**Kick-off: round robot vacuum cleaner**

A discount chain wants a simple robot vacuum cleaner under its own label, for people in small flats who want the floor kept tidy without an app. The chain reopens the contract every year and sends returns back to us. The cleaner must therefore stay in production unchanged, and our service bench must be able to replace its worn parts. Plan for 100,000 a year.

What it must do:
- Start and stop with one button, then clean hard floors and short carpet on its own. It also wipes with a damp cloth that comes off for washing.
- Pass under furniture with 85 mm of clearance, and turn on the spot between chair legs 400 mm apart.
- Cross door sills and carpet edges up to 12 mm high.
- Drive at 0.15 m/s or more, down to the end of the charge.
- Run for one hour, drawing 12 W, with 1,300 Pa of suction.
- Hold 200 ml of dirt, and carry 0.2 kg of dirt and damp cloth. The owner empties it without tools.
- Notice furniture before or as it touches it, and never drive forward down a stair.
- Weigh no more than 2 kg, so that one hand can carry it.

It takes the battery pack that the chain stocks as a spare: two lithium cells, 7.4 V, 1,800 mAh, 68 × 37 × 19 mm. The owner charges it by hand through a micro-USB socket, from a 5 V, 2 A phone charger.

Expect dust, grit, long hair and a damp underside. IEC 60335-2-2 applies, also while the dirt container is out.

We are plastics moulders with a hand assembly line. Our toolroom builds moulds with two side actions at most. The line works with screwdrivers and simple presses, so units should go in from straight above or below wherever possible.

The designer's answer:

**What an hour from this pack allows**

The pack holds 7.4 V × 1.8 Ah = 13.3 Wh, and 12 W leaves about 1.6 A to share: fan 0.96 A, two wheels 0.35 A, two side brushes 0.2 A, electronics 0.1 A.

| Intake | Result |
|---|---|
| Driven roller in the mouth | About 0.4 A more: 1.8 / 2.0 = 0.9 h. It also winds up hair. |
| Plain mouth, fed by two side brushes | 1.8 / 1.6 = 1.1 h. Chosen. |

The mouth is 60 × 12 mm and stands 7 mm above the floor. Three soft lips behind and beside it gather dirt, and a 30 × 11 mm throat keeps the air fast up into the bin.

**Height starts at the wheel**

Above a 62 mm wheel come 1.8 mm of air, a 1.6 mm hood, 0.6 mm of air, a 2 mm deck, a 4 mm space and a 2 mm top panel: 74 mm. A 72 mm wheel would make 84 mm and leave 1 mm under the furniture.

The body is 310 mm across. The axle lies 14 mm behind the middle, so that weight rests on the single caster in front. On the spot, the brush tips then sweep a radius of 174 mm, or 348 mm across.

The bin stands between the wheels, with the fan behind it and the battery ahead. A rear drawer would drag its seals sideways and take the fan's place. A bin dropped in from above squeezes flat foam seals by about 30 %. Four pairs of magnets hold the panel over it.

**Keeping the tyres on the floor**

Rigid wheels would hang clear as soon as the nozzle rides on a sill. Each wheel's gear case is therefore also a suspension arm, with 13° of swing and 14.5 mm of drop. Its pivot lies 63 mm behind the axle and only 19 mm above the floor, which keeps the tyre's pull from lifting the wheel much. The spring gives 5.9 N × 43 / 63 = 4 N at the tyre, and a stop in the hood carries the rest of the weight.

**Drives**

| Axis | Needed | Given |
|---|---|---|
| Wheel | 1.7 kg at 15 % carpet drag plus 0.8 N from the cloth: 3.3 N / 2 × 31 mm = 0.05 N·m | 0.08 N·m running, 0.25 at the current limit; 99:1, 59 rpm |
| Side brush | about 0.3 N at a 58 mm arm: 0.02 N·m | 0.02 N·m running, 0.07 jammed; 33:1, 150 rpm |
| Fan | 60 mm impeller at 14,300 rpm | 3.1 mN·m direct, 4 at the limit |

A worm would save stages but lose over half the power. Spur gears of module 0.5 do not, and all four gearboxes share one pinion and the same 36/12-tooth compound gears. Acetal runs on nylon throughout.

At the current limit the last wheel mesh carries 0.25 N·m / 11 mm = 23 N. If one tooth takes it all at its tip, the root sees about 50 MPa, close to the yield of damp nylon. Running load is a third of that. The controller stops a jam after two seconds. Repeated jams have to be tested all the same; if teeth bend, the last gear must get wider or the current limit lower.

The wheel overhangs its outer bush by 12 mm, with 19.6 mm between bushes: 8 N × (1 + 12 / 19.6) = 13 N, or 0.65 MPa on a 5 × 4 mm bronze bush. At the current limit, the last mesh's 23 N and the tyre's pull about double this.

**Touching furniture, stopping at stairs**

At 0.19 m/s the bumper's 3 mm of travel lasts 16 ms, too short for the motors to stop. The ends of two slots therefore take the blow. Two sprung levers hold their microswitches pressed, and a hit lifts the levers off, so no blow reaches a switch. The bumper's bead stands 3 mm ahead of the fixed rim, so a flat wall can use the whole travel.

Three infrared sensors look down, at the nose and both sides. The nose sensor is 33 mm ahead of the caster's trailing roller, which leaves 0.17 s to stop, or 0.12 s while the roller still points forward after backing. The same board looks ahead through a window in the bumper. Switches beside the wheel wells report a hanging wheel.

**Pieces, and what the moulds ask**

| Family | Material | Process |
|---|---|---|
| Chassis, shell, panel, bumper, gear cases, hoods, nozzle, fan, lid | ABS; bin in clear ABS | injection moulding |
| Sensor window | infrared-passing PC | injection moulding |
| Gears, brush gear covers, levers, sleeves, caster fork and roller | acetal, nylon | injection moulding |
| Tyres, brush arms | TPU | moulded over ABS and nylon hubs |
| Scraper | soft TPE | injection moulding |
| Air seals | semi-closed-cell EPDM foam | die cutting |
| Wheel axles | stainless steel 303 | turning, milled flats |
| Caster stem | steel | cold heading |

At 100,000 a year moulding suits nearly every shape. Most ribs and bosses get 0.6° of draft, and the shut-offs at the catches, hooks and bumper's ends get 3° or more. The bumper uses both permitted side actions, one for its face and one for its inside. The bin's catches and the mop's hooks are formed by blades through windows, without any.

Motors, battery, filter, switches, bushes, magnets, plugs and screws are bought.

**Wiring, assembly, service**

Sixteen leads run from the main board, clear of the bin bay. Wheel leads have slack for the arm, and the bumper's lead is long enough to plug with the bumper off. Sockets of one type share a pin order.

Gearboxes, fan and boards are built on the bench and lowered into the chassis. The shell follows, held by six screws from below, then the bumper, battery, brushes, cloth plate and bin. Brushes come off with one screw each and the battery door with two. With the shell and its hood off, a wheel module lifts out.

**Check against the brief**

The changes to bumper and cloth plate asked for below are not yet in the model that follows. They hold up its release, as do the tests still to be made, the chain's answers on sills, pack and wall strip, and the part makers' answers on supply.

| Target | Verdict |
|---|---|
| 85 mm clearance | Met: 74 mm |
| Turn within 400 mm | Met: 348 mm over the brush tips |
| 12 mm sills | **Missed**: about 8 mm, perhaps 10 mm, and less on narrow sills with the cloth plate on (estimate, to be tested) |
| 0.15 m/s | Met: about 0.19 m/s, and about 0.18 with the pack down to 6 V. The full 7.4 V would give 0.23, but the controller holds the wheel motors at 6.4 V, which leaves 0.4 A × 1 V = 0.4 W to the fan |
| One hour | Met by estimate with a new pack, 1.1 h, to be tested; missed once it has lost more than a tenth of its capacity. The chain has to say whether a worn pack may run shorter; otherwise it must allow one of higher capacity |
| 12 W | Not shown: 1.6 A × 7.4 V = 11.8 W by estimate, and a freshly charged pack at 8.4 V gives more, since nothing holds the brush motors' voltage. To be measured; above 12 W, they must be held by pulses too |
| 1,300 Pa | Not shown, to be tested. A motor wound for 7.4 V would give 1,250 Pa at 14,000 rpm, and less as the pack runs down. This one is wound for 6 V, with a current limit to match, and held by pulses at 14,300 rpm: 1,250 × (14.3 / 14)² = 1,304 Pa. That leaves nothing in hand, so the test must also settle the fan's speed and power; the extra 0.4 W is saved by driving slower |
| 200 ml | Met: about 230 ml up to the inlet's top |
| Emptied without tools | Met: magnets hold the panel, two catches the bin's lid |
| One button | Met, with the main switch underneath left on |
| Hard floors, short carpet | To be tested |
| Washable cloth | Met: its plate pulls off by hand, and hook-and-loop tape holds the cloth |
| Stock battery pack | Met in size: the bay is 68.9 × 37.9 mm and 20 mm high. The chain has to confirm the pack's plug (here three-pole JST XH) and thermistor |
| 0.2 kg carried | Met: included in the wheel torque |
| 2 kg | Met by estimate: 1.5 kg; to be weighed |
| Furniture | Met going forward for what the bumper's front meets, 21 to 64 mm up; to be tested at the bumper's ends, where a hit comes from the side; missed for lower edges, for overhangs that meet only the rim, and when backing. The bumper must also cover the rim and reach down to just above the highest sill; its mould has to be worked out anew, and hits on the new edges tested |
| Stairs | To be tested going forward; nothing looks down behind, so the controller backs only straight, and for at most half the time that it has just driven straight forward, over floor proved free of stairs and furniture; nothing counts the wheels' turns, so the margin for unlike motors and slipping tyres, above all against an edge that the bumper misses, has to be tested |
| 5 V, 2 A charger | Met: 0.75 A × 8.4 V at 85 % takes 1.5 A |
| IEC 60335-2-2 | To be tested; a cross guards the fan's inlet |
| Dust, grit, hair, damp | To be tested; foam rings seal the brush shafts, and a skirt on each hub keeps hair from the wheel's outer bush |
| Worn parts replaced | Met: brushes, scraper, battery, fan and wheel modules come out with screws, the filter without |
| Production unchanged | Open: the makers of motors, switches and sensors have to confirm how long they will supply them |

The sill limit comes from the fixed nozzle, whose runners stand 6 mm above the floor, and from the belly at 9 mm. Raising the belly alone would not help, and raising the mouth would weaken pickup. A floating nozzle would need a hinge, a moving seal and a higher belly, so I report the miss and ask the chain: is 8 mm enough, or shall we build all three, with belly and brush hubs above 12 mm, out of the 11 mm left under the furniture? Whether the tyres climb 12 mm has to be tested before that. Either way the cloth plate needs a ramp in front, since its upright edge catches on a narrow sill that the wheels have already left. The ramp must start above the sill, but the plate's top stands at 5 mm, so that it can rise 4 mm to the belly. A recess for the ramp has to be worked out there, under the bin.

The brushes reach 133.5 mm from the centre line, which leaves a 21.5 mm strip unswept along a wall. This is open too: unless the chain agrees to it, the brush drives must move outward.

design.py (build123d, millimetres) builds the pieces and their assembly, and ends with product, the parts list, where each made piece names the folder of its shop programs. Its other words: bodies: what moves as one, the first standing still; joins: how the copies of a body hold; joints: a tree, each at 0 in the pose drawn; stops: copies that meet at the end of a range; couples: gears, screws, belts and cables; followers: pushed along until they touch; rolls: how it runs on the floor; springs: their two ends; cables: drawn only; order: each copy with the way it comes from, and how far; show: about six seconds of the product at work; along: threaded on before the wire is fixed; limbs: a latch, tab or flap that bends as part of its piece; yearly: how many are made in a year; spec: the ratings, loads, sizes and flows of such a product; drives: what moves each axis; tools: tool points with their payload. Part 1 of 3:

FILE: design.py
"""Round robot vacuum cleaner. It drives toward -y; its left side is +x."""

import math
from functools import cache

from build123d import *


def sin(a):
    return math.sin(math.radians(a))


def cos(a):
    return math.cos(math.radians(a))


def tan(a):
    return math.tan(math.radians(a))


def polar(r, a, x=0, y=0):
    return x + r * cos(a), y + r * sin(a)


def both(*spots):
    """All spots on the left side, then their twins on the right; a third number is a spot's turn."""
    return [(side * s[0], s[1], *(side * t for t in s[2:])) for side in SIDES for s in spots]


SIDES = (1, -1)
ADD, CUT = Mode.ADD, Mode.SUBTRACT
ON_Z = (Align.CENTER, Align.CENTER, Align.MIN)
MIDDLE = [(0, 0)]

# Skin
body_r, height, skirt_z, seam_z = 155, 74, 21, 64
wall, thin, draft_usual, draft_least = 2, 1.6, 1, 0.6
draft_shut, root_r, rib_root_r = 3, 0.8, 0.5  # where steel shuts on steel; the radii at the roots of walls and ribs
rim_r, rim_round, rim_inner_round, end_round, wall_end_round, seam_gap = 145.5, 5.5, 2, 1.2, 0.8, 0.5
panel_r, panel_round = 142, 1.5
gap_y, end_gap, rim_gap = -1, 3.3, 2.8  # the gap runs over the rim on the left side only; under the rim it leans by draft_shut
bumper_travel, bumper_proud = 3, 1.5  # with its bead, the bumper's nose stands its whole travel ahead of the rim
bead_z, bead_r, bead_proud, flute_z, flute_r, flute_deep, bead_reach = 29.8, 1.9, 0.9, 32.6, 1.8, 0.5, 72
window_w, window_h, window_z = 27, 9, 51.5
button_d, button_y, button_gap = 36.5, -71, 0.6
mark_w, mark_rise, mark_pitch, mark_turn = 11, 1.6, 10, 45
brush_x, brush_y, arm_count, brush_stands = 75, -74, 2, (10, 19)  # where each brush stands, in teeth of its gear
arm_root_r, arm_root_z, arm_droop = 10, 9, 10  # as moulded, before their weight bends them: the tips press on the floor
arm_rows = [(9, 4.2, 3.6), (20, 3.6, 3.4), (42, 3.2, 3), (47, 3.6, 2.9), (50, 4.6, 2.7), (52.5, 6.6, 2.5), (55, 10, 2.2), (56.5, 11, 2), (57.7, 10, 1.7), (58.5, 7, 1.2)]  # radius, width, thickness

# Screws for plastics: pilot, clearance and boss
small_pilot, small_clear, small_boss, small_depth = 1.75, 2.4, 4.6, 6.5
large_pilot, large_clear, large_boss, large_depth = 2.3, 3.2, 7, 9
spigot_d, washer_t, small_head_h, sunk_head_d = 4.4, 0.5, 1.83, 3.8

# Chassis and shell
belly_z, belly_r, chassis_r, lip_z = 9, 118, 148.4, 25.3
floor_z = belly_z + wall
deck_z, lap_y, lap_l = 68, -4, 12
tower_spots, tower_z, tower_d, tower_bore = both((103, -90), (135, -30), (52, 130)), 50, 10.4, 7
vent_r, vent_l, vent_w, vent_angles = 132, 21, 3.6, [*range(48, 65, 4), *range(80, 101, 4)]
rib_h, rib_t, floor_root_r = 5, 1.2, 0.7
magnet_spots, magnet_d, magnet_h = both((60, -52), (55, 67)), 6, 2
panel_pins, panel_pin_d, panel_ribs = both((130, 10)), 4, (82, 112)
recess_w, recess_y, recess_z, bridge_z, lift_w, lift_z = 30, 140.3, 51, 71.5, 24, 63
button_idle, tact_travel, button_lift, button_key = 0.45, 0.25, 2.6, (0, 10)
retainer_d, board_pegs, board_peg_d = 28, both((17.5, button_y + 4)), 3
button_travel = button_idle + tact_travel

# Gearing, module 0.5, shared by wheels and brushes; z runs from the motor's face into the case
module, pressure_angle, shift, backlash = 0.5, 20, 0.3, 0.1
pinion_teeth, gear_teeth, output_teeth = 12, 36, 44
stage, last_stage = module * (pinion_teeth + gear_teeth) / 2, module * (pinion_teeth + output_teeth) / 2
gear_face, pinion_face, output_face, level, end_play = 3, 4.4, 3.6, 3.8, 0.2
pin_d, pin_z, pin_grip, pin_spare, gear_bore, tight, pin_tight = 2, 1, 2.8, 0.8, 2.2, 0.04, 0.02  # the pins are up to 0.5 over length
pinion_z, case_r, case_wall, case_lap, cover_depth, case_screw_y = 3, 14.8, 1.8, 0.9, 4.4, 11.4
wheel_stages, wheel_pin_l, brush_stages, brush_pin_l = 3, 20, 2, 16

# Can motors of sizes 370 and 310
motor_d, long_can, short_can, motor_boss_d, motor_boss_h, motor_shaft = 24.4, 30.8, 18.5, 6.4, 1.7, 10
motor_holes, motor_tags, tag_h = [(0, 8.5), (0, -8.5)], [(9, 0), (-9, 0)], 2.5
motor_threads = {long_can: (3, 0.5), short_can: (2, 0.4)}  # M3 in the 370, M2 in the 310

# Wheels and suspension
wheel_r, wheel_w, wheel_x, wheel_y, hub_r, lug_h, lugs = 31, 16, 110, 14, 27, 1.4, 24
case_x, arm_rise, arm_drop = 100, 16, 13
pivot_at = (57.5, 28.5)  # along the arm and below it: so low that the tyre's pull hardly swings the arm
axle_d, axle_body_d, axle_flat, axle_gear_flat, axle_thread = 5, 7.5, 1.5, 2.7, 5.5
bush_d, bush_l = 8, 4
trunnion_d, lug_d, cradle_t, eye_at, eye_r, eye_t, eye_hole = 6, 8, 2.4, 18.3, 2.3, 2, 1.6
well_x0, well_x1, well_y0, well_y1, well_rounds, hood_z = 74.8, 119.6, -21, 82.5, (1, 3, 3, 1), 63.8
hood_ears = [(82, well_y0 - 9.5, 90), (well_x1 + 9.6, -8, 180), (106, well_y1 + 9.5, -90)]
wheel_spring_d, wheel_spring_wire, wheel_spring_l = 6.2, 0.6, 56  # inside its hooks
up_stop_x, drop_stop_x, drop_stop_at, wire_clip_y, wire_clip_gap = 97.6, 85, 28, 11, 2.6

# Side brush drives
brush_turn, brush_case_z, brush_recess_d, brush_recess_z, brush_recess_slope, brush_ear, nose_d = 48, 21, 30, 17, 41, (19, 18.5), 13
brush_shaft_d, brush_hex, brush_hub_d, brush_hub_z, brush_seat_z, brush_under_z, seal_t, seal_gap = 6.6, 5.5, 24, 16, 10.9, 7.4, 2, 1.4
seal_bore, seal_d, gate_lug_r = 6, 12, 3.2

# Caster
caster_y, caster_trail, roller_r, roller_w, fork_r, fork_z, caster_roof_z, caster_top_z = -110, 5, 12, 12, 19, 26, 31, 39.5
fork_ramp, roller_pin_l = [(-16, 12.2), (-1, 2.6)], 18  # y from the stem, z
stem_d, stem_head_d, stem_head_h, stem_groove_d, clip_t, stem_end_z = 4, 7, 1.4, 3.2, 0.6, 42

# Bumper mechanism
bumper_inner_r, tongue_x, tongue_w, tongue_t, sleeve_y, bumper_sleeve_d, sleeve_flange = 152.3, 76, 14, 2.7, -110, 6, 1.2
lever_x, lever_y, lever_z, lever_h, lever_w, lever_reach, lever_nose_r = 58, -122, 29.5, 5, 3, 36, 2
lever_spring_at, lever_switch_at, bumper_spring_d, bumper_spring_wire, bumper_spring_l = 25, 22, 4.6, 0.5, 14.5
bumper_flange_r, bumper_flange_back, bumper_flange_t, bumper_flange_slope, bumper_flange_y = 148.5, 7, 1.1, 3.5, -16  # its inner edge is centred so far back
lever_hub_r, sleeve_flange_d, bumper_spare, button_spring_d, button_spring_wire = 4.2, 10, 0.5, 7, 0.4

# Subminiature microswitches
switch_l, switch_w, switch_h, switch_holes, switch_hole_z, switch_pilot = 12.8, 5.8, 6.5, 6.5, 1.5, 1.3
plunger_x, plunger_out, plunger_in = 3.9, 1, 0.8  # D2F pin plunger: from the holes, 6 when free and 5.2 when home; it trips at 5.5
blade_hinge, blade_swing, blade_pressed, drop_switch_x = (-5.2, 5.7), 19, 5.8, 129.5  # KW10 hinge lever: from the holes, 9.5 when free; it trips between 8 and 6

# Air path
mouth_y, mouth_w, mouth_l, mouth_z, throat_w, throat_l, funnel_w = -18, 60, 12, 7, 30, 11, 54
nozzle_y, nozzle_w, nozzle_l, nozzle_ramp, nozzle_sunk = mouth_y + 5, 100, 29, 6, 0.7
runner_x, runner_z, runner_w, runner_l = 50.5, 6, 2, 20
scraper_t, scraper_tip_t, scraper_z, scraper_foot_w, scraper_foot_t = 0.8, 0.6, 0.5, 4.4, 1
scraper_lips = [((0, mouth_y + 10.5, 0), 66), *[(spot, 15) for spot in both((38.5, mouth_y + 1.5, -60))]]  # place and length
nozzle_screws = [(0, mouth_y + 16.5), *both((46, mouth_y + 1))]
bin_y, bin_w, bin_l, bin_z, bin_top_z, bin_flange, chimney_z, bay_z = 7, 126, 86, 13.8, 59.4, 3.8, 42, 48
bin_round, bin_rear_round = 10, 20  # unlike, so that the tub fits lid and bay one way only
bin_taper_x, bin_taper_y, bin_taper_h = 8, 6, 12
tray_z, bin_cover_z, catch_z, catch_w, catch_barb = 60.8, 71.2, 48.5, 14, 1.2
filter_y, filter_w, filter_l, filter_h, filter_gap, filter_seal_w, filter_seal_t = 24, 90, 36, 11, 2, 3, 3
filter_windows, frame_t, frame_h, frame_ear_x, frame_ear_y, ledge_x, mesh_t = (-31.5, -10.5, 10.5, 31.5), 1.6, 7.5, 53, 14, 47, 0.3
bin_gasket_t, bin_gasket_edges, nozzle_gasket_t, nozzle_gasket_edges = 2, (2.6, -0.8), 4, (4.3, 0.3)
port_d, fan_gasket_t, fan_gasket_bore, fan_gasket_d = 26, 3.2, 28.4, 36.4  # the air seals are of semi-closed-cell EPDM foam, 4 kPa at 40 %: the lid shuts with 6 N, the bin seats with 4 N
mouth_round, flap_w, flap_l, flap_t, grip_w, grip_l, grip_y = 4, 34, 14, 0.05, 50, 10, -18
fan_y, fan_z, fan_turn, scroll_h, scroll_r, scroll_step, outlet_w, outlet_x, inlet_z = 97, 45.6, 30, 11.4, 32.25, 2.5, 20, 34, 2
impeller_r, impeller_z, blade_h, blade_t, blades, blade_root_r, neck_h, neck_gap = 30, 3.8, 4.6, 1.2, 7, 12.4, 2, 0.3
fan_ear_r, fan_ear_angles, grommet_d, grommet_groove, grommet_lip = 48, (-10, 105, 195), 10, 7, 2.2
scroll_screws = [polar(38.2, 50), polar(41.6, 165), (24, -44.3)]

# Battery, mop and boards
battery_y, battery_l, battery_w, battery_h, battery_z, door_l, door_w, door_t = -64, 68, 37, 19, 11.5, 91, 43, 1.8
door_screws, battery_play, battery_pad_t = both((41, battery_y)), 0.9, 1.5
battery_roof_z, lead_window, battery_pad = battery_z + battery_h + 1, (18, -68.5, 30, 27), (-17, battery_y, 24, 30)  # x, y, width, length
mop_r, mop_y, cloth_t, mop_rise, mop_sag, mop_catch_z = 112, 50, 2.5, 3.9, 1, 19
mop_hook_y, mop_hook_ws, mop_hook_taper, mop_tab = 77, (8, 12.5), 3.5, (85, 24, 14)  # unlike hooks key the plate; the tab's x, length and width
mop_hooks, mop_springs, mop_spring_d, mop_spring_wire, mop_spring_l = both((50, mop_hook_y)), both((35, mop_hook_y)), 6.6, 0.4, 13.5
mop_peg_h, mop_peg_grip = 3, 0.3  # a spring's end coil is so tight on the root of its peg, and stays on when the plate is taken off
mop_tapes, tape_l, tape_w, tape_t = [*both((43.5, 60)), (0, 94)], 75, 15, 1.2
board_t, main_y, main_z, main_l, main_w, main_holes = 1.6, -78, 44, 120, 60, both((55, 25), (55, -25))
tact_h = 13
sensor_l, sensor_w, sensor_hole, sensor_socket, holder_l, holder_w, holder_h = 30, 11, (-11, 0), (11.3, 0, 90), 13.6, 6.4, 10.5
optics, optic_d, optic_h = both((3.6, 0)), 3, 5.3  # receiver, sender
cliff_r, cliff_z, cliff_angle, eye_y = 138.3, 28.5, 64, -140.9 - bumper_proud
charger_angle, charger_r, charger_l, charger_w, charger_holes, charger_socket = -97, 140.6, 30, 22, both((11.5, 7)), (0, 7.5, 0)
rocker_angle, rocker_r, rocker_z = 128.5, 131.5, 22
JST = {"PH": (2, 3.9, 4.5, 6), "XH": (2.5, 4.9, 5.8, 7), "EH": (2.5, 5, 3.8, 6), "ZH": (1.5, 3, 3.5, 4.5)}  # pitch, length beyond the pins, width, height
socket_kinds = {("PH", 2): 2, ("PH", 3): 2, ("XH", 2): 3, ("XH", 3): 3, ("EH", 2): 3, ("EH", 3): 3, ("ZH", 2): 1}  # series and poles: amperes
main_sockets = {  # series, poles, x, y, turn on the main board; like sockets have like pins, so that a lead fits only where it does no harm
    "fan": ("PH", 2, 56, 14, 90), "left drop": ("ZH", 2, 56, 5, 90), "left wheel": ("EH", 2, 56, -4, 90), "left brush": ("PH", 2, 56, -13, 90),
    "charger": ("EH", 3, -56, 14, -90), "right drop": ("ZH", 2, -56, 5, -90), "right wheel": ("EH", 2, -56, -4, -90), "right brush": ("PH", 2, -56, -13, -90),
    "left bump": ("ZH", 2, 33, -26, 0), "right bump": ("ZH", 2, -33, -26, 0),
    "nose cliff": ("PH", 3, 6, -26, 0), "left cliff": ("PH", 3, 44, -26, 0), "right cliff": ("PH", 3, -44, -26, 0), "eye": ("PH", 3, -11, -26, 0),
    "battery": ("XH", 3, 12, 0, 0), "rocker": ("XH", 2, -42, 25, 180),
}
under_sockets = ("battery",)  # it faces down into the battery's well


def skin_r(z):
    return body_r - (z - skirt_z) * tan(draft_usual)


def bumper_inside_r(z):
    return bumper_inner_r + (z - skirt_z) * tan(draft_least)


def gear_x(stages, k):
    """Distance from the output to compound gear k, counted from the motor; k = 0 is the motor."""
    return last_stage + stage * (stages - k)


def case_depth(stages):
    return level * (stages + 1) + output_face + 2 * thin


def case_rim(stages):
    return case_depth(stages) - cover_depth + case_lap


def case_screws(stages):
    return [(8.9, case_screw_y), (8.9, -case_screw_y), (gear_x(stages, 0) + case_screw_y, 0)]


def case_side_r(x):
    """Half the width of the wheel case, which is drafted."""
    return case_r - (case_rim(wheel_stages) - case_x + x) * tan(draft_least)


def on_arm(along, below):
    """y and z of a point of the suspension arm, measured from the axle."""
    return polar(below, arm_rise - 90, *polar(along, arm_rise, wheel_y, wheel_r))


def dropped(y, z):
    """Where that point stands when the wheel hangs free."""
    return polar(math.hypot(y - pivot_y, z - pivot_z), math.degrees(math.atan2(z - pivot_z, y - pivot_y)) + arm_drop, pivot_y, pivot_z)


arm_l = gear_x(wheel_stages, 0)
pivot_y, pivot_z = on_arm(*pivot_at)
motor_y, well_z = on_arm(arm_l, 0)
low_motor_y, low_motor_z = dropped(motor_y, well_z)
eye_x, cradle_x = case_x - case_rim(wheel_stages) + eye_t / 2, case_x + 0.3 + cradle_t / 2
spring_eye_y, spring_z = on_arm(arm_l, -eye_at)
spring_y = spring_eye_y - eye_hole / 2
anchor_y = spring_y - wheel_spring_l - eye_hole / 2
well = ((well_x0 + well_x1) / 2, (well_y0 + well_y1) / 2)
well_w, well_l = well_x1 - well_x0, well_y1 - well_y0
drop_switch = (drop_switch_x, low_motor_y - motor_d / 2 - blade_pressed - switch_hole_z)
axle_z0 = case_x - wheel_x + thin / 2
axle_z1, axle_z2 = bush_l + end_play, level * (wheel_stages + 1) + output_face + 0.6
axle_z3, axle_seat_z, axle_hub_z = axle_z2 + bush_l - 0.1, level * (wheel_stages + 1), -1.4
brush_face_z = brush_case_z + case_depth(brush_stages)
brush_ear_z = brush_face_z - case_rim(brush_stages) - 0.1 - wall
brush_ears = both(*[polar(side * brush_ear[1], brush_turn + 90, *polar(brush_ear[0], brush_turn, brush_x, brush_y)) for side in SIDES])
rim_z, bumper_z = seam_z + seam_gap / 2, seam_z - seam_gap / 2
bumper_frame = Pos(0, -bumper_proud, 0)
tongue_roof_z = skirt_z + tongue_t + 0.3
lever_nose = (-lever_reach, -math.sqrt((bumper_inside_r(lever_z - lever_h / 2) - lever_nose_r) ** 2 - (lever_x - lever_reach) ** 2) - bumper_proud - lever_y)
bump_switch = (lever_x - lever_switch_at + plunger_x, lever_y - lever_w / 2 + plunger_in - plunger_out - switch_h)
switch_seats = [(x, y + switch_hole_z, z - switch_w / 2) for x, y, z in ((*drop_switch, low_motor_z), (*bump_switch, lever_z))]
fan_ears = [polar(fan_ear_r, a) for a in fan_ear_angles]
fan_posts = [polar(fan_ear_r, a + fan_turn, 0, fan_y) for a in fan_ear_angles]
fan_spigot_z = thin + grommet_lip - 0.3
main_posts = [(x, y + main_y) for x, y in main_holes]
cliff_spots = [(*polar(cliff_r, a - 90), turn) for a, turn in ((0, 0), (cliff_angle, cliff_angle), (-cliff_angle, 180 - cliff_angle))]
cliff_bosses = [polar(sensor_hole[0], turn, x, y) for x, y, turn in cliff_spots]
charger_spot = (*polar(charger_r, charger_angle - 90), charger_angle)
charger_bosses = [polar(y, charger_angle + 90, *polar(x, charger_angle, *charger_spot[:2])) for x, y in charger_holes]
rocker_spot = (*polar(rocker_r, rocker_angle), rocker_angle - 90)
button_spring_l = height - wall - deck_z
retainer_z = main_z + board_t + tact_h + button_idle + small_head_h
nozzle_top_z = belly_z + nozzle_sunk
frame_z = tray_z - filter_h - end_play - frame_t
mop_z, mop_top_z, mop_barb_z = cloth_t, cloth_t + thin, mop_catch_z + mop_sag
window_back = 1.1 - holder_h
eye_frame = Plane((0, eye_y, window_z), x_dir=(-1, 0, 0), z_dir=(0, 1, 0)).location


# Features that most mouldings share


def drafted(outline, z0, z1, angle=draft_usual):
    """A solid from z0 to z1 that has this outline at z1, and grows toward z0 by the draft."""
    face = outline.face()
    solid = Solid.extrude(face.moved(Pos(0, 0, z1)), (0, 0, z0 - z1))
    if not angle:
        return solid
    sides = [f for f in solid.faces() if abs(f.normal_at().Z) < 0.5]
    return solid.draft(sides, Plane((0, 0, z1), z_dir=(0, 0, z1 - z0)), angle)


def at(spots):
    return Locations(*[Location((s[0], s[1], 0), s[2] if len(s) > 2 else 0) for s in spots])


def oblong(w, l, r=0, x=0, y=0):
    with BuildSketch(mode=Mode.PRIVATE) as outline:
        with Locations((x, y)):
            if 2 * r >= min(w, l):
                SlotOverall(max(w, l), min(w, l), rotation=90 * (l > w))
            else:
                RectangleRounded(w, l, r) if r else Rectangle(w, l)
    return outline.sketch


def boss(spots, z0, z1, d, mode=ADD, angle=draft_least):
    """Round bosses, pins or cored holes from z0 to z1, d across at z1."""
    radii = (d / 2 + abs(z1 - z0) * tan(angle), d / 2)
    with Locations(*[(s[0], s[1], min(z0, z1)) for s in spots]):
        if angle:
            Cone(*(radii if z1 > z0 else radii[::-1]), abs(z1 - z0), align=ON_Z, mode=mode)
        else:
            Cylinder(d / 2, abs(z1 - z0), align=ON_Z, mode=mode)


def hole(spots, z0, z1, d, lead=0, mode=CUT):
    """Straight holes, with a lead-in at z0."""
    boss(spots, z0, z1, d, mode, 0)
    if lead:
        boss(spots, z0, z0 + math.copysign(lead + 0.1, z1 - z0), d - 0.2, mode, 45)


def cored(spots, z0, z1, d, lead=0, mode=CUT):
    """Drafted holes that open at z0, d across at half their depth."""
    boss(spots, z0, z1, d - abs(z1 - z0) * tan(draft_least), mode)
    if lead:
        boss(spots, z0, z0 + math.copysign(lead + 0.1, z1 - z0), d - 0.1, mode, 45)


def pad(spots, z0, z1, w, l, r=0, mode=ADD, angle=draft_least):
    """Pads, ribs or pockets from z0 to z1, w by l at z1."""
    solid = drafted(oblong(w, l, r), z0, z1, angle)
    with at(spots):
        add(solid, mode=mode)


def fence(plan, z0, z1, t):
    """A closed wall that stands on z0, t thick at z1; plan(grow) is the outline of its inside there."""
    return drafted(plan(t), z0, z1, draft_least) - drafted(plan(-abs(z1 - z0) * tan(draft_least)), z1, z0, draft_least)


def tapered(*levels):
    """A solid through these pairs of outline and height."""
    return Solid.make_loft([outline.face().outer_wire().moved(Pos(0, 0, z)) for outline, z in levels], ruled=True)


def countersunk(spots, z0, z1):
    hole(spots, z0, z1, small_clear)
    boss(spots, z0, z0 + math.copysign((sunk_head_d + 0.3 - small_pilot) / 2, z1 - z0), small_pilot, CUT, 45)


def section(points, rounds=None, plane=Plane.XZ):
    """A closed profile; rounds gives the radius at numbered corners."""
    with BuildSketch(plane, mode=Mode.PRIVATE) as profile:
        with BuildLine():
            Polyline(*points, close=True)
        make_face()
        for k, r in (rounds or {}).items():
            fillet(profile.vertices().sort_by_distance(points[k])[0], r)
    return profile.sketch


def turned(points, rounds=None, mode=ADD):
    revolve(section(points, rounds), Axis.Z, mode=mode)


def gap_side(y):
    """The plane of a bumper gap's side, which meets the rim at y; its normal points back."""
    return Plane((0, y, rim_z), x_dir=(1, 0, 0), z_dir=(0, cos(draft_shut), sin(draft_shut)))


def blend(builder, r, where):
    """Rounds the hollow corners of what is built so far, those whose middle passes the test where."""
    corners, faces = [], {}
    for face in builder.faces():
        for edge in face.edges():
            faces.setdefault(edge, []).append(face)
    for edge, pair in faces.items():
        if len(pair) == 2 and where(middle := edge @ 0.5):
            a, b = [face.normal_at(middle) for face in pair]
            if a.get_angle(b) > 45 and builder.part.is_inside(middle + (a - b).normalized() * 0.1):
                corners.append(edge)
    fillet(corners, r)


def at_height(*levels):
    return lambda point: any(abs(point.Z - z) < 0.01 for z in levels)


# Skin


def plenum_outline(grow=0):
    """Plan of the air duct on the bin's lid, from the filter back to the fan."""
    front, knee, back = filter_y - filter_l / 2 - 4, filter_y + filter_l / 2 + 6, fan_y + 18
    half, tail = filter_w / 2 + 3, 19
    plan = section([(-half, front), (half, front), (half, knee), (tail, back), (-tail, back), (-half, knee)], {0: 6, 1: 6, 2: 16, 3: 12, 4: 12, 5: 16}, Plane.XY)
    return Face(plan.face().outer_wire().offset_2d(grow)) if grow else plan.face()


def hatch_outline(grow=0):
    """Plan of the opening through which the bin comes out."""
    with BuildSketch(mode=Mode.PRIVATE) as outline:
        add(oblong(bin_w + 16 + 2 * grow, bin_l + 11 + 2 * grow, bin_round + 5 + grow, 0, bin_y))
        add(plenum_outline(4 + grow))
    return outline.sketch


def finger_recess(back=body_r + 5):
    """Room for a finger under the top panel's lip; the rim bridges it."""
    with BuildSketch(mode=Mode.PRIVATE) as outline:
        with Locations((0, (recess_z + bridge_z) / 2)):
            RectangleRounded(recess_w, bridge_z - recess_z - 0.2, 2)
    return drafted(outline.sketch, -back, -recess_y, draft_least).rotate(Axis.X, 90)


def bumper_bay(back=0):
    """The front half, up to the rim."""
    foot, reach = skirt_z - 1, body_r + 50
    side = section([(gap_y + back + (rim_z - foot) * tan(draft_shut), foot), (gap_y + back, rim_z), (-reach, rim_z), (-reach, foot)], plane=Plane.YZ.offset(-reach))
    return Solid.extrude(side.face(), (2 * reach, 0, 0))


def rim_notch():
    """The left gap, where it runs on over the rim."""
    y, inner = gap_y - rim_gap / 2, rim_r + 2.6
    steps = section([(rim_r - 1, deck_z), (inner, deck_z), (inner + 0.2, rim_z), (body_r + 5, rim_z), (body_r + 5, height + 1), (rim_r - 1, height + 1)])
    blade = drafted(oblong(40, rim_gap, 0, body_r, y), height + 2, rim_z - 1, draft_least)
    return blade & Solid.extrude(steps.face().moved(Pos(0, y - 10, 0)), (0, 20, 0))


def shell_room(grow=0):
    """The room under the upper shell, which reaches up into the rim."""
    under, top, inside = deck_z - wall + grow, height - wall + grow, lambda z: skin_r(z) - wall + grow
    with BuildPart(mode=Mode.PRIVATE) as room:
        turned([(0, skirt_z - 1), (inside(skirt_z - 1), skirt_z - 1), (inside(top), top), (rim_r + 1.9 - grow, top), (rim_r + 1.8 - grow, under), (0, under)], {2: rim_round - wall + grow, 3: 1})
        pad([(0, recess_y + 15)], height + 1, recess_z - wall + grow, recess_w + 2 * (thin - grow), 30 + 2 * (thin - grow), 2 + thin - grow, CUT)
        pad([(rim_r + 10, gap_y - rim_gap / 2)], height + 1, rim_z + grow, 20 - 2 * grow, rim_gap + 2 * (thin - grow), mode=CUT)
    return room.part


def charging_notch():
    # Room for the body of a micro-USB plug
    return drafted(oblong(12, 52), skirt_z - 2, lip_z + 8, draft_shut).moved(Location((*polar(body_r + 20, charger_angle - 90), 0), charger_angle))


def make_upper_shell():
    under = deck_z - wall
    with BuildPart() as shell:
        # Deck and rim run all round; the wall stands behind the bumper's ends only
        revolve(section([(0, skirt_z), (body_r, skirt_z), (skin_r(height), height), (rim_r + 0.1, height), (rim_r, deck_z), (0, deck_z)], {2: rim_round, 3: rim_inner_round}, Plane.YZ), Axis.Z)
        add(rim_notch(), mode=CUT)
        fillet([e for e in shell.edges() if abs(e.center().Y - gap_y) < 2 * rim_gap and e.center().X > rim_r and e.center().Z > deck_z + 2], end_round)
        add(bumper_bay(), mode=CUT)
        fillet([e for e in shell.edges() if abs(e.center().X) > rim_r and skirt_z + 5 < e.center().Z < rim_z - 5], wall_end_round)
        add([shell_room(), finger_recess(), charging_notch()], mode=CUT)
        pad(both((rim_r + 0.6, lap_y)), under + 0.5, lip_z + 0.3, 1.2, lap_l)  # laps close the view through the gaps
        # Hatch for the bin, with its collar
        collar = drafted(hatch_outline(thin), under, bay_z + 0.5, draft_least)
        collar -= drafted(oblong(2 * body_r, 100, 0, 0, bin_y + bin_l / 2 + 45), bay_z, tray_z + 0.4, 3)
        add(collar)
        add(drafted(hatch_outline(), bay_z, deck_z + 1, draft_least), mode=CUT)
        # Ribs, screw bosses, magnet pockets, the button's holes, and pegs that space the deck from the board beside the start switch
        pad(both((36, -92)), under, under - 3, rib_t, 80)
        pad(both((92, 98)), under, under - 3, 40, rib_t)
        boss(tower_spots, under, tower_z, 6.4)
        boss(magnet_spots, under, deck_z - magnet_h - 1.4, magnet_d + 3)
        boss(board_pegs, under, main_z + board_t, board_peg_d)
        blend(shell, root_r, lambda p: at_height(under)(p) and math.hypot(p.X, p.Y) < recess_y and p.Y < recess_y - 3)
        blend(shell, root_r, at_height(deck_z))
        cored(tower_spots, tower_z, under - 1, large_pilot, 0.4)
        hole(magnet_spots, deck_z, deck_z - magnet_h, magnet_d + 0.1, 0.3)
        hole(panel_pins, deck_z, under, panel_pin_d + 0.4, 0.5)
        hole([(0, button_y)], deck_z, under, spigot_d + 0.4, 0.3)
        hole([(button_key[0], button_y + button_key[1])], deck_z, under, 3.2, 0.3)
        hole([polar(retainer_d / 2 + 2, a, 0, button_y) for a in range(45, 136, 18)], deck_z, under, 3)  # for the buzzer's sound
    return shell.part


def make_top_panel():
    under = height - wall
    with BuildPart() as panel:
        turned([(0, height), (panel_r - 0.1, height), (panel_r, deck_z), (panel_r - 1.7, deck_z), (panel_r - 1.8, under), (0, under)], {1: panel_round})
        boss([(0, button_y)], under, deck_z, button_d + 2 * button_gap + 2.6)
        boss([(0, button_y)], height, deck_z, button_d + 2 * button_gap - 0.1, CUT)
        fillet(panel.faces().sort_by(Axis.Z)[-1].inner_wires()[0].edges(), 0.4)
        # A lip, down in the groove at the back, by which a finger in the shell's recess pushes the panel up
        with BuildPart():
            lip = rim_r - 0.5
            turned([(panel_r - 1, deck_z), (lip - 1.8, deck_z), (lip - 1.7, lift_z), (lip - 0.1, lift_z), (lip, deck_z), (lip - 0.05, deck_z + thin), (panel_r - 1, deck_z + thin)], {2: 0.6, 3: 0.6, 5: 1})
            pad([(0, rim_r)], deck_z + thin, lift_z, lift_w, 30, mode=Mode.INTERSECT)
        # Ribs, locating pins, magnet seats and pads that keep the bin down
        for x in panel_ribs:
            pad(both((x, 0)), under, deck_z, 1.1, 2 * math.sqrt((panel_r - 7) ** 2 - x**2))
        pad([(0, -105)], under, deck_z, 150, 1.1)
        boss(panel_pins, under, deck_z - 4, panel_pin_d - 0.2)
        hole(panel_pins, deck_z - 4, under - 1, 1.8)
        boss(magnet_spots, under, deck_z + 0.3, magnet_d + 2.5)
        hole(magnet_spots, deck_z + 0.3, deck_z + 0.3 + magnet_h, magnet_d + 0.1)
        hole(magnet_spots, deck_z + 0.3, under + 0.2, magnet_d - 1.4)
        pad(both((38, 36)), under, bin_cover_z, rib_t, 12)
        pad(both((56, -30)), under, tray_z + thin, 1.1, 10)
    return panel.part


def make_button():
    top, under, skirt = height - deck_z, height - deck_z - wall, button_lift
    with BuildPart() as button:
        turned([(0, top), (button_d / 2 - 0.08, top), (button_d / 2, skirt), (button_d / 2 - 1.5, skirt), (button_d / 2 - 1.58, under), (0, under)], {1: 0.5, 4: 0.5})
        with BuildSketch(Plane.XY.offset(top)):
            with Locations(Rot(0, 0, mark_turn)):
                with GridLocations(0, mark_pitch, 1, 2):
                    SlotArc(Edge.make_three_point_arc((-mark_w / 2, -mark_rise / 2), (0, mark_rise / 2), (mark_w / 2, -mark_rise / 2)), 1.1)
        extrude(amount=-0.35, mode=CUT)
        # Stem and key pin
        boss(MIDDLE, under, retainer_z + rib_t - deck_z, spigot_d, angle=0.5)
        cored(MIDDLE, retainer_z + rib_t - deck_z, under - 0.5, small_pilot, 0.3)
        boss([button_key], under, -3, 2.6)
    return button.part


def make_button_retainer():
    """Pressed off centre, the button rocks on the far side of this rim, which bears under the deck."""
    r, top, collar = retainer_d / 2, deck_z - wall - retainer_z, rib_t + 1.4
    with BuildPart() as retainer:
        turned([(0, 0), (r - 0.08, 0), (r, top), (r - rib_t, top), (r - rib_t - 0.06, rib_t), (0, rib_t)], {4: root_r})
        boss(MIDDLE, rib_t, collar, spigot_d + 2.6)
        blend(retainer, root_r, at_height(rib_t))
        hole(MIDDLE, collar, rib_t, spigot_d + 0.1, 0.3)
        hole(MIDDLE, 0, rib_t, small_clear)
    return retainer.part


def band(z, r, sunk, run_out):
    """A round rod along the bumper's face, whose ends curve away by the radius run_out (inward if positive)."""
    middle = skin_r(z) - sunk
    spot = lambda radius, a, origin=(0, 0): (*polar(radius, a - 90, *origin), z)
    arcs = [Edge.make_three_point_arc(spot(middle, -bead_reach), spot(middle, 0), spot(middle, bead_reach))]
    for side in SIDES:
        centre, turn = spot(middle - run_out, side * bead_reach)[:2], math.degrees(8 / run_out)
        arcs.append(Edge.make_three_point_arc(*[spot(run_out, side * (bead_reach + k * turn / 2), centre) for k in range(3)]))
    path = Wire(arcs)
    return Solid.sweep(Face(Wire.make_circle(r, Plane(path @ 0, z_dir=path % 0))), path)


def tongue_top(y):
    """The tongues thin toward their tips, for the slide that forms the bumper's inside."""
    return skirt_z + tongue_t - (y - sleeve_y + 15) * tan(draft_least)


def make_bumper():
    """Origin on the axis of its own curve."""
    flange_z, slot_y = bumper_z - bumper_flange_t, sleeve_y + bumper_proud
    with BuildPart() as bumper:
        turned([(0, skirt_z), (body_r, skirt_z), (skin_r(bumper_z), bumper_z), (0, bumper_z)], {2: 0.4})
        add(band(flute_z, flute_r, flute_deep - flute_r, -30), mode=CUT)
        add(band(bead_z, bead_r, bead_r - bead_proud, 22))
        boss(MIDDLE, bumper_z, skirt_z, 2 * bumper_inner_r, CUT)
        # A crescent flange, deepest at the nose, stiffens the upper edge and slides under the rim
        with BuildPart():
            edge, root = bumper_flange_r - bumper_flange_back - 0.5, bumper_inside_r(flange_z)
            root_z = flange_z - (root - edge - 0.4) * tan(bumper_flange_slope)
            turned([(edge, bumper_z), (edge, flange_z), (root - 0.4, root_z), (root + 0.3, root_z - 0.75), (root + 0.3, bumper_z)], {2: 0.6})
            hole([(0, bumper_flange_back)], seam_z, root_z - 1, 2 * bumper_flange_r)
            split(bisect_by=Plane.XZ.offset(-bumper_flange_y))
        split(bisect_by=gap_side(gap_y - end_gap + bumper_proud), keep=Keep.BOTTOM)
        with BuildSketch(Plane.XZ.offset(body_r - 10)):
            with Locations((0, window_z)):
                SlotOverall(window_w, window_h)
        extrude(amount=12, mode=CUT)
        # Two slotted tongues; the slots stop a hit, leave the levers room to press their switches home, and let the bumper yaw a little
        with BuildPart():
            with BuildSketch(Plane.XY.offset(skirt_z)):
                with at(both((tongue_x, slot_y + tongue_w / 2 - 30))):
                    SlotOverall(60, tongue_w, rotation=90)
                Circle(bumper_inner_r + 1, mode=Mode.INTERSECT)
                with at(both((tongue_x, slot_y - (bumper_travel - bumper_spare) / 2))):
                    SlotOverall(bumper_sleeve_d + bumper_travel + bumper_spare, bumper_sleeve_d + 0.5, rotation=90, mode=CUT)
            extrude(amount=tongue_t + 1)
            split(bisect_by=Plane((0, 0, tongue_top(0)), z_dir=(0, sin(draft_least), cos(draft_least))), keep=Keep.BOTTOM)
    return bumper.part


def make_window():
    """Origin on the sensor's board, z toward the robot's middle."""
    back = window_back
    place = eye_frame.inverse() * bumper_frame
    inside = lambda radius: Solid.make_cone(radius(skirt_z), radius(seam_z), seam_z - skirt_z, Plane.XY.offset(skirt_z)).moved(place)
    with BuildPart() as window:
        add(drafted(oblong(window_w + 7, window_h + 5, 3), back - 4, back, 0) & inside(lambda z: bumper_inside_r(z) - 0.03))
        add(drafted(oblong(window_w - 0.2, window_h - 0.2, window_h), back - 0.2, back - 6, 0) & inside(skin_r))
        # Seat and screw boss of the obstacle sensor
        pad(MIDDLE, back + 0.1, -holder_h, holder_l + 0.3, holder_w + 0.3, holder_w, CUT)
        boss([sensor_hole], back, -wall, small_boss)
        hole([sensor_hole], -wall, back, small_pilot, 0.3)
    return window.part


def arm_z(r):
    return arm_root_z - (r - arm_root_r) * tan(arm_droop)


def make_brush_hub():
    disc = arm_root_z + 2
    with BuildPart() as hub:
        turned([(0, brush_under_z), (4.4, brush_under_z), (4.5, disc), (brush_hub_d / 2, disc), (brush_hub_d / 2 - 0.06, brush_hub_z + 0.4),
                (brush_hub_d / 2 - 1.3, brush_hub_z + 0.4), (brush_hub_d / 2 - 1.36, disc + 1.4), (4.6, disc + 1.4), (4.5, brush_hub_z), (0, brush_hub_z)])
        with BuildSketch(Plane.XY.offset(brush_seat_z)):
            RegularPolygon((brush_hex + 0.1) / 2, 6, major_radius=False)
        extrude(amount=brush_hub_z, mode=CUT)
        boss(MIDDLE, brush_hub_z, brush_hub_z - 0.7, brush_hex, CUT, 45)
        hole(MIDDLE, brush_under_z, brush_seat_z - thin, 4.8)  # the screw's head lies sunk, clear of sills
        hole(MIDDLE, 0, brush_hub_z, small_clear)
        pad([(*polar(7.6, a), a) for a in range(45, 360, 90)], disc, disc - 2, 4, 1.4, angle=2)  # keys for the overmoulded arms
    return hub.part


def make_brush_arms():
    with BuildPart() as arms:
        turned([(4, brush_under_z), (brush_hub_d / 2 - 1.5, brush_under_z), (brush_hub_d / 2 + 0.6, arm_z(brush_hub_d / 2)), (brush_hub_d / 2 + 0.56, arm_root_z + 2), (4, arm_root_z + 2)])
        with BuildPart(mode=Mode.PRIVATE) as arm:
            for r, w, t in arm_rows:
                with BuildSketch(Plane.YZ.offset(r)):
                    with Locations((0, arm_z(r))):
                        Ellipse(w / 2, t / 2)
            loft(ruled=True)
        with PolarLocations(0, arm_count):
            add(arm.part)
        add(make_brush_hub(), mode=CUT)
    return arms.part


# Chassis


def chassis_hollows(grow=0):
    """All that is cored from below."""
    z0, more = belly_z - 1, 2 * grow
    with BuildPart(mode=Mode.PRIVATE) as hollows:
        boss([(0, caster_y)], z0, caster_roof_z + grow, 2 * fork_r + 2.4 + more, angle=draft_usual)
        pad([(0, battery_y)], z0, belly_z + door_t + grow, door_l + 0.5 + more, door_w + 0.5 + more, 4)
        pad([(0, battery_y)], z0, battery_roof_z + grow, battery_l + battery_play + more, battery_w + battery_play + more, 0.8, angle=draft_usual)
        boss(door_screws, z0, belly_z + door_t + small_depth - 0.5 + grow, small_pilot + more, angle=0)
        pad(both((tongue_x, sleeve_y + 11 - 30)), z0, tongue_roof_z + grow, tongue_w + 2 + more, 60 + more, 5, angle=draft_usual)
        boss(both((tongue_x, sleeve_y)), z0, tongue_roof_z + 9.5 + grow, large_pilot + more, angle=0)
        pad([rocker_spot], z0, rocker_z + grow, 25 + more, 19 + more, 2, angle=draft_usual)
        boss(both((brush_x, brush_y)), z0, brush_recess_z + grow, brush_recess_d + more, angle=brush_recess_slope)
        boss(tower_spots, z0, tower_z - wall + grow, tower_bore + more)
        boss(both(*hood_ears), z0, well_z - large_depth - thin + grow, 3.8 + more)
        boss(main_posts, z0, main_z - large_depth - thin + grow, 3.8 + more)
        boss(fan_posts, z0, fan_z - grommet_lip - 3 + grow, 4.6 + more)
        boss(both((lever_x, lever_y)), z0, lever_z - 5.8 + grow, 3.8 + more)
        boss(mop_springs, z0, mop_top_z + mop_spring_l + grow, mop_spring_d + 1 + more)
        boss(mop_springs, z0, belly_z + 1, mop_spring_d + 1 + more, angle=40)
    return hollows.part


def case_side(x, angle, gap=0, motor=(motor_y, well_z)):
    """The plane of the wheel case's side whose normal has this angle."""
    return Plane((x, *polar(case_side_r(x) + gap, angle, *motor)), z_dir=(0, *polar(1, angle)))


def well_outline(grow):
    x0, x1, y0, y1 = well_x0 - grow, well_x1 + grow, well_y0 - grow, well_y1 + grow
    return section([(x0, y0), (x1, y0), (x1, y1), (x0, y1)], {k: r + grow for k, r in enumerate(well_rounds)}, Plane.XY)


def motor_slot():
    """The left motor swings through the outer wall of well and hood."""
    r = motor_d / 2 + 0.8
    y0, y1, z0, z1 = low_motor_y - r, motor_y + r, low_motor_z - r, well_z + r
    lean = r * tan(draft_shut)
    outline = section([(y0 + 0.3, z0), (y1 - 0.3, z0), (y1, well_z), (y1 - lean, z1), (y0 + lean, z1), (y0, well_z)], dict.fromkeys((0, 1, 3, 4), motor_d / 2), Plane.YZ)
    return Solid.extrude(outline.face().moved(Pos(well_x1 - 1.5, 0, 0)), (thin + 3, 0, 0))


def cradle_slot():
    """The left module's trunnions drop into this, in the well's inner wall and in a post."""
    r, top = trunnion_d / 2 + 0.05, well_z + 1
    outline = section([(pivot_y - r, pivot_z - r), (pivot_y + r, pivot_z - r), (pivot_y + r + 0.4, top), (pivot_y - r - 0.4, top)], {0: r, 1: r}, Plane.YZ)
    return Solid.extrude(outline.face().moved(Pos(well_x0 - 3, 0, 0)), (cradle_x - well_x0 + 6, 0, 0))


def nozzle_outline(grow):
    return oblong(nozzle_w + 2 * grow, nozzle_l + 2 * grow, 3 + grow, 0, nozzle_y)


def funnel_outline(grow):
    return oblong(funnel_w + 2 * grow, mouth_l + 2 * (thin + grow), mouth_round + thin + grow, 0, mouth_y)


def bin_outline(grow, wider=0):
    x, y = bin_w / 2 + grow + wider, bin_l / 2 + grow
    front, rear = bin_round + grow, bin_rear_round + grow
    return section([(-x, bin_y - y), (x, bin_y - y), (x, bin_y + y), (-x, bin_y + y)], {0: front, 1: front, 2: rear, 3: rear}, Plane.XY)


def floor_faces(chassis):
    return chassis.faces().filter_by(Plane.XY).filter_by_position(Axis.Z, floor_z - 0.1, floor_z + 0.1).sort_by(SortBy.AREA)

def make_chassis():
    z0, t = belly_z + 1, 3.6
    lever_top, seat_y = lever_z + lever_h / 2 + end_play, lever_y + lever_w / 2 + bumper_spring_l
    levers, seats = both((lever_x, lever_y)), both((lever_x - lever_spring_at, seat_y - 1.7))
    stop_y = dropped(*on_arm(drop_stop_at, case_r))[0]
    with BuildPart() as chassis:
        turned([(0, belly_z), (chassis_r + 2, belly_z), (chassis_r + 2, lip_z), (chassis_r - 1.7, lip_z), (chassis_r - 1.8, skirt_z + 1.4), (belly_r - 0.4, floor_z), (0, floor_z)], {5: 10})
        with BuildPart(mode=Mode.PRIVATE) as left_well:  # Wheel wells with their cradles, drop stops and the hoods' posts
            add(fence(well_outline, z0, well_z, thin))
            pad([(cradle_x, pivot_y)], z0, pivot_z + 2.5, cradle_t - 0.1, trunnion_d + 6)
            add([motor_slot(), cradle_slot()], mode=CUT)
            stop = drafted(oblong(1.8, 10, 0, drop_stop_x, stop_y), z0, well_z, draft_least)
            add(stop.split(case_side(drop_stop_x - 1, arm_rise + arm_drop - 90, motor=(low_motor_y, low_motor_z))))
            pad([(*polar(5.5, turn, x, y), turn + 90) for x, y, turn in hood_ears], z0, well_z - 3, rib_t, 6)
            boss(hood_ears, z0, well_z, large_boss)
        add([left_well.part, left_well.part.mirror(Plane.YZ)])
        fillet([e for e in floor_faces(chassis)[-1].edges() if e.geom_type == GeomType.LINE and abs(e.center().X) < well_x0 and e.length > well_l / 2], root_r)
        with BuildPart():  # Bin bay, the ribs that the bin stands on, the nozzle's bosses, and stiffening ribs
            add(fence(lambda grow: bin_outline(1.1 + grow), z0, bay_z, 1.4))
            pad(both((52, bin_y), (20, 22)), z0, bin_z, rib_t, 36)
            boss(nozzle_screws, z0, bin_z - 0.4, small_boss + 0.4)
            pad(both((20, 70), (62, 80)), z0, floor_z + rib_h, rib_t, 36)
        with BuildPart():  # Domes over battery, caster, brushes, tongues and rocker
            pad([(0, battery_y)], z0, belly_z + door_t + 1.8, door_l + 0.5 + t, door_w + 0.5 + t, 5.8)
            pad([(0, battery_y)], z0, battery_roof_z + 1.8, battery_l + battery_play + t, battery_w + battery_play + t, 2.6, angle=draft_usual)
            boss(door_screws, z0, belly_z + door_t + small_depth + 1, 5)
            boss([(0, button_y)], battery_roof_z + 1, main_z, 3.2)
            boss([(0, caster_y)], z0, caster_roof_z + wall, 2 * fork_r + 2.4 + t, angle=draft_usual)
            boss([(0, caster_y)], z0, caster_top_z, 8)
            boss(both((brush_x, brush_y)), z0, brush_recess_z + 1.8, brush_recess_d + 1.6, angle=brush_recess_slope)
            pad(both((tongue_x, sleeve_y + 11 - 22)), z0, lip_z, tongue_w + 2 + t, 44 + t, 6.8, angle=draft_usual)
            boss(both((tongue_x, sleeve_y)), lip_z - 1, tongue_roof_z + 11.1, 6.2)
            pad([rocker_spot], z0, rocker_z + 1.8, 25 + t, 19 + t, 3.8, angle=draft_usual)
        with BuildPart():  # Towers and bosses
            boss(tower_spots, z0, tower_z + 1.5, tower_d)
            boss(tower_spots, tower_z + 1.5, tower_z, 6.7, CUT, 10)
            boss(fan_posts, z0, fan_z - grommet_lip, 8)
            boss(fan_posts, z0, fan_z + fan_spigot_z, spigot_d - 0.1, angle=0.5)
            boss(main_posts, z0, main_z, large_boss)
            boss(brush_ears, z0, brush_ear_z, small_boss)
            boss(cliff_bosses, z0, cliff_z - wall, small_boss - 0.2)
            boss(charger_bosses, z0, lip_z, small_boss - 0.2)
        with BuildPart():  # Spring seats and pivots of the bumper levers, seats of the switches, and the mop's collars and spring pockets
            pad(seats, z0, lever_z + 3.5, bumper_spring_d + 3, 6.6)
            pad([(x, seat_y - 4) for x, y in seats], lever_z + 4, z0, bumper_spring_d + 0.1, 7.7, mode=CUT)
            pad(seats, z0, lever_z - bumper_spring_d / 2 - 0.1, 1, 6)
            boss(levers, z0, lever_z - lever_h / 2 - end_play, large_boss)
            boss(levers, z0, lever_top, spigot_d, angle=0.5)
            for x, y, z in switch_seats:
                boss(both((x - switch_holes / 2, y), (x + switch_holes / 2, y)), z0, z, 3.6)
                boss(both((x - switch_holes / 2, y)), z, z + 4, pin_d - 0.15)
            for spot, w in zip(mop_hooks, mop_hook_ws):
                pad([spot], z0, mop_catch_z, 6.8, w + 3.5, 1)
            boss(mop_springs, z0, mop_top_z + mop_spring_l + thin, mop_spring_d + 1 + 2 * thin)
        # Radii at the roots of what stands on the floor, and inside the wells and the bay
        *rooms, floor = floor_faces(chassis)[-4:]
        fillet([e for wire in floor.inner_wires() for e in wire.edges()] + [e for room in rooms for e in room.edges()], floor_root_r)
        # Bevelled belly, and the flange that centres the shell
        turned([(belly_r, belly_z), (chassis_r, skirt_z), (chassis_r - 0.1, lip_z + 1), (body_r + 30, lip_z + 1), (body_r + 30, belly_z - 1), (belly_r, belly_z - 1)], mode=CUT)
        with BuildSketch(Plane.XY.offset(skirt_z)):
            Circle(body_r - wall - 0.3)
            Circle(chassis_r - 0.8, mode=CUT)
            split(bisect_by=Plane.XZ.offset(-wall - 0.5), keep=Keep.BOTTOM)
        extrude(amount=wall)
        add(chassis_hollows(), mode=CUT)
        with BuildPart(mode=CUT):  # The nozzle lies sunk in the belly, on three spigots
            add(drafted(nozzle_outline(nozzle_ramp + 0.25), belly_z - 1, nozzle_top_z, 0))
            hole(nozzle_screws, belly_z, nozzle_top_z, small_boss)
        with BuildPart(mode=CUT):  # Openings: wheels, mouth, cliff sensors, battery lead, rocker, mop hooks, vents
            pad(both((wheel_x - 0.4, wheel_y - 0.5)), belly_z - 1, floor_z + 4, wheel_w + 2.4, 2 * wheel_r + 4, 1.5, angle=0)
            pad(both((case_x - 10.5, wheel_y + 2.5)), belly_z - 1, floor_z + 1, 27.6, 39, 2, angle=0)
            add(drafted(funnel_outline(0.25), belly_z, floor_z, 0))
            pad(cliff_spots, belly_z, lip_z, holder_l + 0.5, holder_w + 0.5, holder_w, angle=0)
            pad([lead_window[:2]], battery_roof_z - 1, main_z, *lead_window[2:], 2, angle=0)
            pad([rocker_spot], rocker_z - 1, rocker_z + 2, 19.2, 12.9, angle=0)  # KCD1 rocker cut-out
            for spot, w in zip(mop_hooks, mop_hook_ws):
                pad([spot], mop_catch_z, belly_z, 3.8, w + 0.5)
            pad([(*polar(vent_r, a), a) for a in vent_angles], belly_z, lip_z, vent_l, vent_w, vent_w, angle=0)
        with BuildPart(mode=CUT):  # Bores and screw holes
            hole(both((brush_x, brush_y)), brush_recess_z + 1.8, brush_recess_z, nose_d + 0.4, 0.3, ADD)
            hole([(0, caster_y)], caster_roof_z, caster_top_z, stem_d + 0.2, 0.3, ADD)
            for spots, z, depth, d in ((nozzle_screws, bin_z, bin_z - belly_z, small_pilot), (tower_spots, tower_z, wall, large_clear), (both(*hood_ears), well_z, large_depth, large_pilot),
                                       (main_posts, main_z, large_depth, large_pilot), (fan_posts, fan_z + fan_spigot_z, 7, small_pilot), (levers, lever_top, 7, small_pilot),
                                       (brush_ears, brush_ear_z, 9, small_pilot), (cliff_bosses, cliff_z - wall, 7, small_pilot), (charger_bosses, lip_z, small_depth, small_pilot),
                                       *[(both((x + switch_holes / 2, y)), z, 5.5, switch_pilot) for x, y, z in switch_seats]):
                cored(spots, z, z - depth, d, mode=ADD)
    return chassis.part


# Gears and gear cases


def gear_outline(teeth, moved, phase=0):
    """Involute teeth with the profile shift moved; one tooth stands phase pitches off +x."""
    pitch_r = module * teeth / 2
    base, tip, root = pitch_r * cos(pressure_angle), pitch_r + module * (1 + moved), pitch_r - module * (1.25 - moved)
    involute = lambda r: math.degrees(math.tan(math.acos(base / r)) - math.acos(base / r))
    half = lambda r: math.degrees((module * (math.pi / 2 + 2 * moved * tan(pressure_angle)) - backlash / 2) / (2 * pitch_r)) + involute(pitch_r) - involute(r)
    flank, edges = (base, base + 0.4 * (tip - base), tip), []
    for k in range(teeth):
        a, step = (k + phase) * 360 / teeth, 360 / teeth
        up, down = [polar(r, a - half(r)) for r in flank], [polar(r, a + half(r)) for r in flank[::-1]]
        gap = [polar(root, a + half(base)), polar(root, a + step - half(base))]
        edges += [Edge.make_three_point_arc(*up), Edge.make_line(up[2], down[0]), Edge.make_three_point_arc(*down),
                  Edge.make_line(down[2], gap[0]), Edge.make_line(*gap), Edge.make_line(gap[1], polar(base, a + step - half(base)))]
    return Face(Wire(edges))


def flatted(d, flat):
    with BuildSketch(mode=Mode.PRIVATE) as outline:
        Circle(d / 2)
        with Locations((flat, 0)):
            Rectangle(d, d, align=(Align.MIN, Align.CENTER), mode=CUT)
    return outline.sketch


def keyed_bore(d, flat, z0, z1):
    """A bore with a flat, and a lead-in all round at z0."""
    add(drafted(flatted(d, flat), z0, z1, 0), mode=CUT)
    add(tapered((flatted(d + 0.8, flat + 0.4), z0), (flatted(d - 0.2, flat - 0.1), z0 + math.copysign(0.5, z1 - z0))), mode=CUT)


def make_pinion():
    """Its cap stops on the end of the motor's shaft."""
    floor = motor_shaft - pinion_z
    with BuildPart() as pinion:
        extrude(gear_outline(pinion_teeth, shift), pinion_face)
        boss(MIDDLE, pinion_face, floor + rib_t, 4.4)
        hole(MIDDLE, 0, floor, pin_d - pin_tight, 0.3)
    return pinion.part


@cache
def make_acetal_gear():
    with BuildPart() as gear:
        extrude(gear_outline(gear_teeth, -shift, 0.5), gear_face)
        extrude(gear_outline(pinion_teeth, shift), gear_face + pinion_face)
        turned([(2.6, 0), (6.9, 0), (6.7, 1.2), (2.8, 1.2)], mode=CUT)
        hole(MIDDLE, 0, gear_face + pinion_face, gear_bore, 0.3)
    return gear.part


def make_nylon_gear():
    """Nylon and acetal gears take turns, so that like never runs on like."""
    return make_acetal_gear()


def make_wheel_gear():
    with BuildPart() as gear:
        extrude(gear_outline(output_teeth, -shift, 0.5), output_face)
        turned([(6.2, 0), (8.8, 0), (8.6, 1.6), (6.4, 1.6)], mode=CUT)
        boss(MIDDLE, output_face, axle_z2 - axle_seat_z, axle_body_d + 3.5)
        keyed_bore(axle_body_d - tight, axle_gear_flat, 0, axle_z2 - axle_seat_z)
    return gear.part


def make_brush_gear():
    seat = level * (brush_stages + 1)
    shoulder, end = brush_face_z - brush_hub_z - seat, brush_face_z - brush_seat_z - seat
    floor = pin_z + brush_pin_l + pin_spare - seat  # the bore's floor traps the pin
    with BuildPart() as gear:
        extrude(gear_outline(output_teeth, -shift, 0.5), output_face)
        turned([(4.6, 0), (8.8, 0), (8.6, 1.6), (4.8, 1.6)], mode=CUT)
        boss(MIDDLE, 0, -level, 5)
        pad([(gate_lug_r - 0.7, 0)], 0, -level, 2.8, 1.4, 0.7)  # takes the gate, clear of the case's boss
        boss(MIDDLE, output_face, output_face + thin - end_play, 8.4)
        boss(MIDDLE, output_face, shoulder, brush_shaft_d - 0.14, angle=0.5)
        with BuildSketch(mode=Mode.PRIVATE) as hexagon:
            RegularPolygon((brush_hex - 0.06) / 2, 6, major_radius=False)
        add(drafted(hexagon.sketch, shoulder, end - 0.1, 0.5))
        hole(MIDDLE, -level, floor, gear_bore, 0.3)
        cored(MIDDLE, end, floor + rib_t, small_pilot - 0.05, 0.3)
    return gear.part


def case_outline(stages, r):
    length = gear_x(stages, 0)
    return oblong(length + 2 * r, 2 * r, r, length / 2)


def pin_seat(x, mouth, floor):
    """A gear pin is trapped between case and cover, in the straight ends of their holes; the rest is drafted, and leads it in."""
    seat = floor + math.copysign(pin_grip, mouth - floor)
    hole([(x, 0)], mouth, floor, pin_d + 0.05, 0.3)
    if abs(mouth - floor) > pin_grip + 0.1:
        boss([(x, 0)], mouth, seat, pin_d + 0.1, CUT, draft_usual)


def case_hollows(stages, grow=0, mode=CUT):
    """The screw bosses are cored from outside."""
    boss(case_screws(stages), -grow, case_rim(stages) - case_lap - small_depth - rib_t + grow, 2 + 2 * grow, mode, draft_usual)


def gear_case(stages, can):
    """The deep half, which carries motor and gear pins."""
    rim, motor = case_rim(stages), gear_x(stages, 0)
    lean = rim * tan(draft_least)
    add(drafted(case_outline(stages, case_r - lean), rim, 0, draft_least))
    add(drafted(case_outline(stages, case_r - case_wall - lean), rim, thin, draft_least), mode=CUT)
    add(drafted(case_outline(stages, case_r - case_lap), rim, rim - case_lap, 0), mode=CUT)
    boss(case_screws(stages), thin, rim - case_lap, small_boss)
    cored(case_screws(stages), rim - case_lap, rim - case_lap - small_depth, small_pilot, 0.3)
    case_hollows(stages)
    for k in range(1, stages + 1):
        boss([(gear_x(stages, k), 0)], thin, level * k - end_play, 4.2)
        pin_seat(gear_x(stages, k), level * k - end_play, pin_z)
    hole([(motor, 0)], 0, thin, motor_boss_d + 0.1)
    hole([(motor + x, y) for x, y in motor_holes], 0, thin, motor_threads[can][0] + 0.2)


def gear_cover(stages, pin_l):
    """The shallow half, which laps into the case and takes the pins' other ends."""
    top, rim, floor = case_depth(stages), case_rim(stages), pin_z + pin_l + pin_spare
    add(drafted(case_outline(stages, case_r - 0.06), rim + 0.1, top, draft_usual))
    add(drafted(case_outline(stages, case_r - case_lap - 0.1), rim + 0.1, rim - case_lap, 0))
    add(drafted(case_outline(stages, case_r - case_wall - 0.15), rim - case_lap, top - thin, draft_usual), mode=CUT)
    boss(case_screws(stages), top - thin, rim - case_lap, small_boss)
    cored(case_screws(stages), rim - case_lap, top, small_clear)
    for k in range(1, stages + 1):
        tip = level * k + gear_face + pinion_face + end_play
        boss([(gear_x(stages, k), 0)], top - thin, tip, 4.2)
        boss([(gear_x(stages, k), 0)], top, floor + pin_z, 4.2)
        pin_seat(gear_x(stages, k), tip, floor)


trunnion_ends = (-0.6 - cradle_t, case_x - well_x0 + thin + 0.8)


@cache
def make_left_wheel_case():
    rim, pivot, eye = case_rim(wheel_stages), [pivot_at], (arm_l, -eye_at)
    outer, inner = trunnion_ends
    with BuildPart() as case:
        # Two ribs carry the pivot's lug, and a stalk the spring's eye
        for root in (Vector(arm_l + 8, 0), Vector(arm_l - 22, 0)):
            rib = Vector(pivot_at) - root
            pad([(*tuple(root + rib / 2)[:2], math.degrees(math.atan2(rib.Y, rib.X)))], rim, 0, rib.length, thin)
        with BuildSketch(Plane.XY.offset(rim)):
            SlotCenterPoint((arm_l + 3.5, 3.4 - eye_at), eye, 2 * eye_r)
            with Locations(eye):
                Circle(eye_hole / 2, mode=CUT)
        extrude(amount=-eye_t)
        gear_case(wheel_stages, long_can)
        blend(case, root_r, at_height(thin))
        # Lug and trunnions
        boss(pivot, rim, 0, lug_d)
        boss(pivot, rim, case_x - well_x0 - 0.6, lug_d + 0.2)
        boss(pivot, 0, outer, trunnion_d - 0.2, angle=0.5)
        boss(pivot, rim, inner, trunnion_d - 0.2, angle=0.5)
        cored(pivot, inner, outer, 3.4)
        # Seat of the outer bush
        boss(MIDDLE, thin, bush_l, bush_d + 3)
        boss(MIDDLE, 0, -1, bush_d + 3)
        hole(MIDDLE, bush_l, 0, bush_d - tight)
        boss(MIDDLE, bush_l, pin_grip, bush_d - tight - 0.02, CUT, 10)
        hole(MIDDLE, 0, -1, axle_d + 0.6)
    return case.part


def make_right_wheel_case():
    with BuildPart() as case:
        add(mirror(make_left_wheel_case(), Plane.XZ, mode=Mode.PRIVATE))
    return case.part


def make_wheel_cover():
    top, seat = case_depth(wheel_stages), axle_z2 + end_play
    with BuildPart() as cover:
        gear_cover(wheel_stages, wheel_pin_l)
        boss(MIDDLE, top - thin, seat, bush_d + 3)
        boss(MIDDLE, top, seat + bush_l + 1, bush_d + 3)
        hole(MIDDLE, seat, seat + bush_l, bush_d - tight, 0.3)
    return cover.part
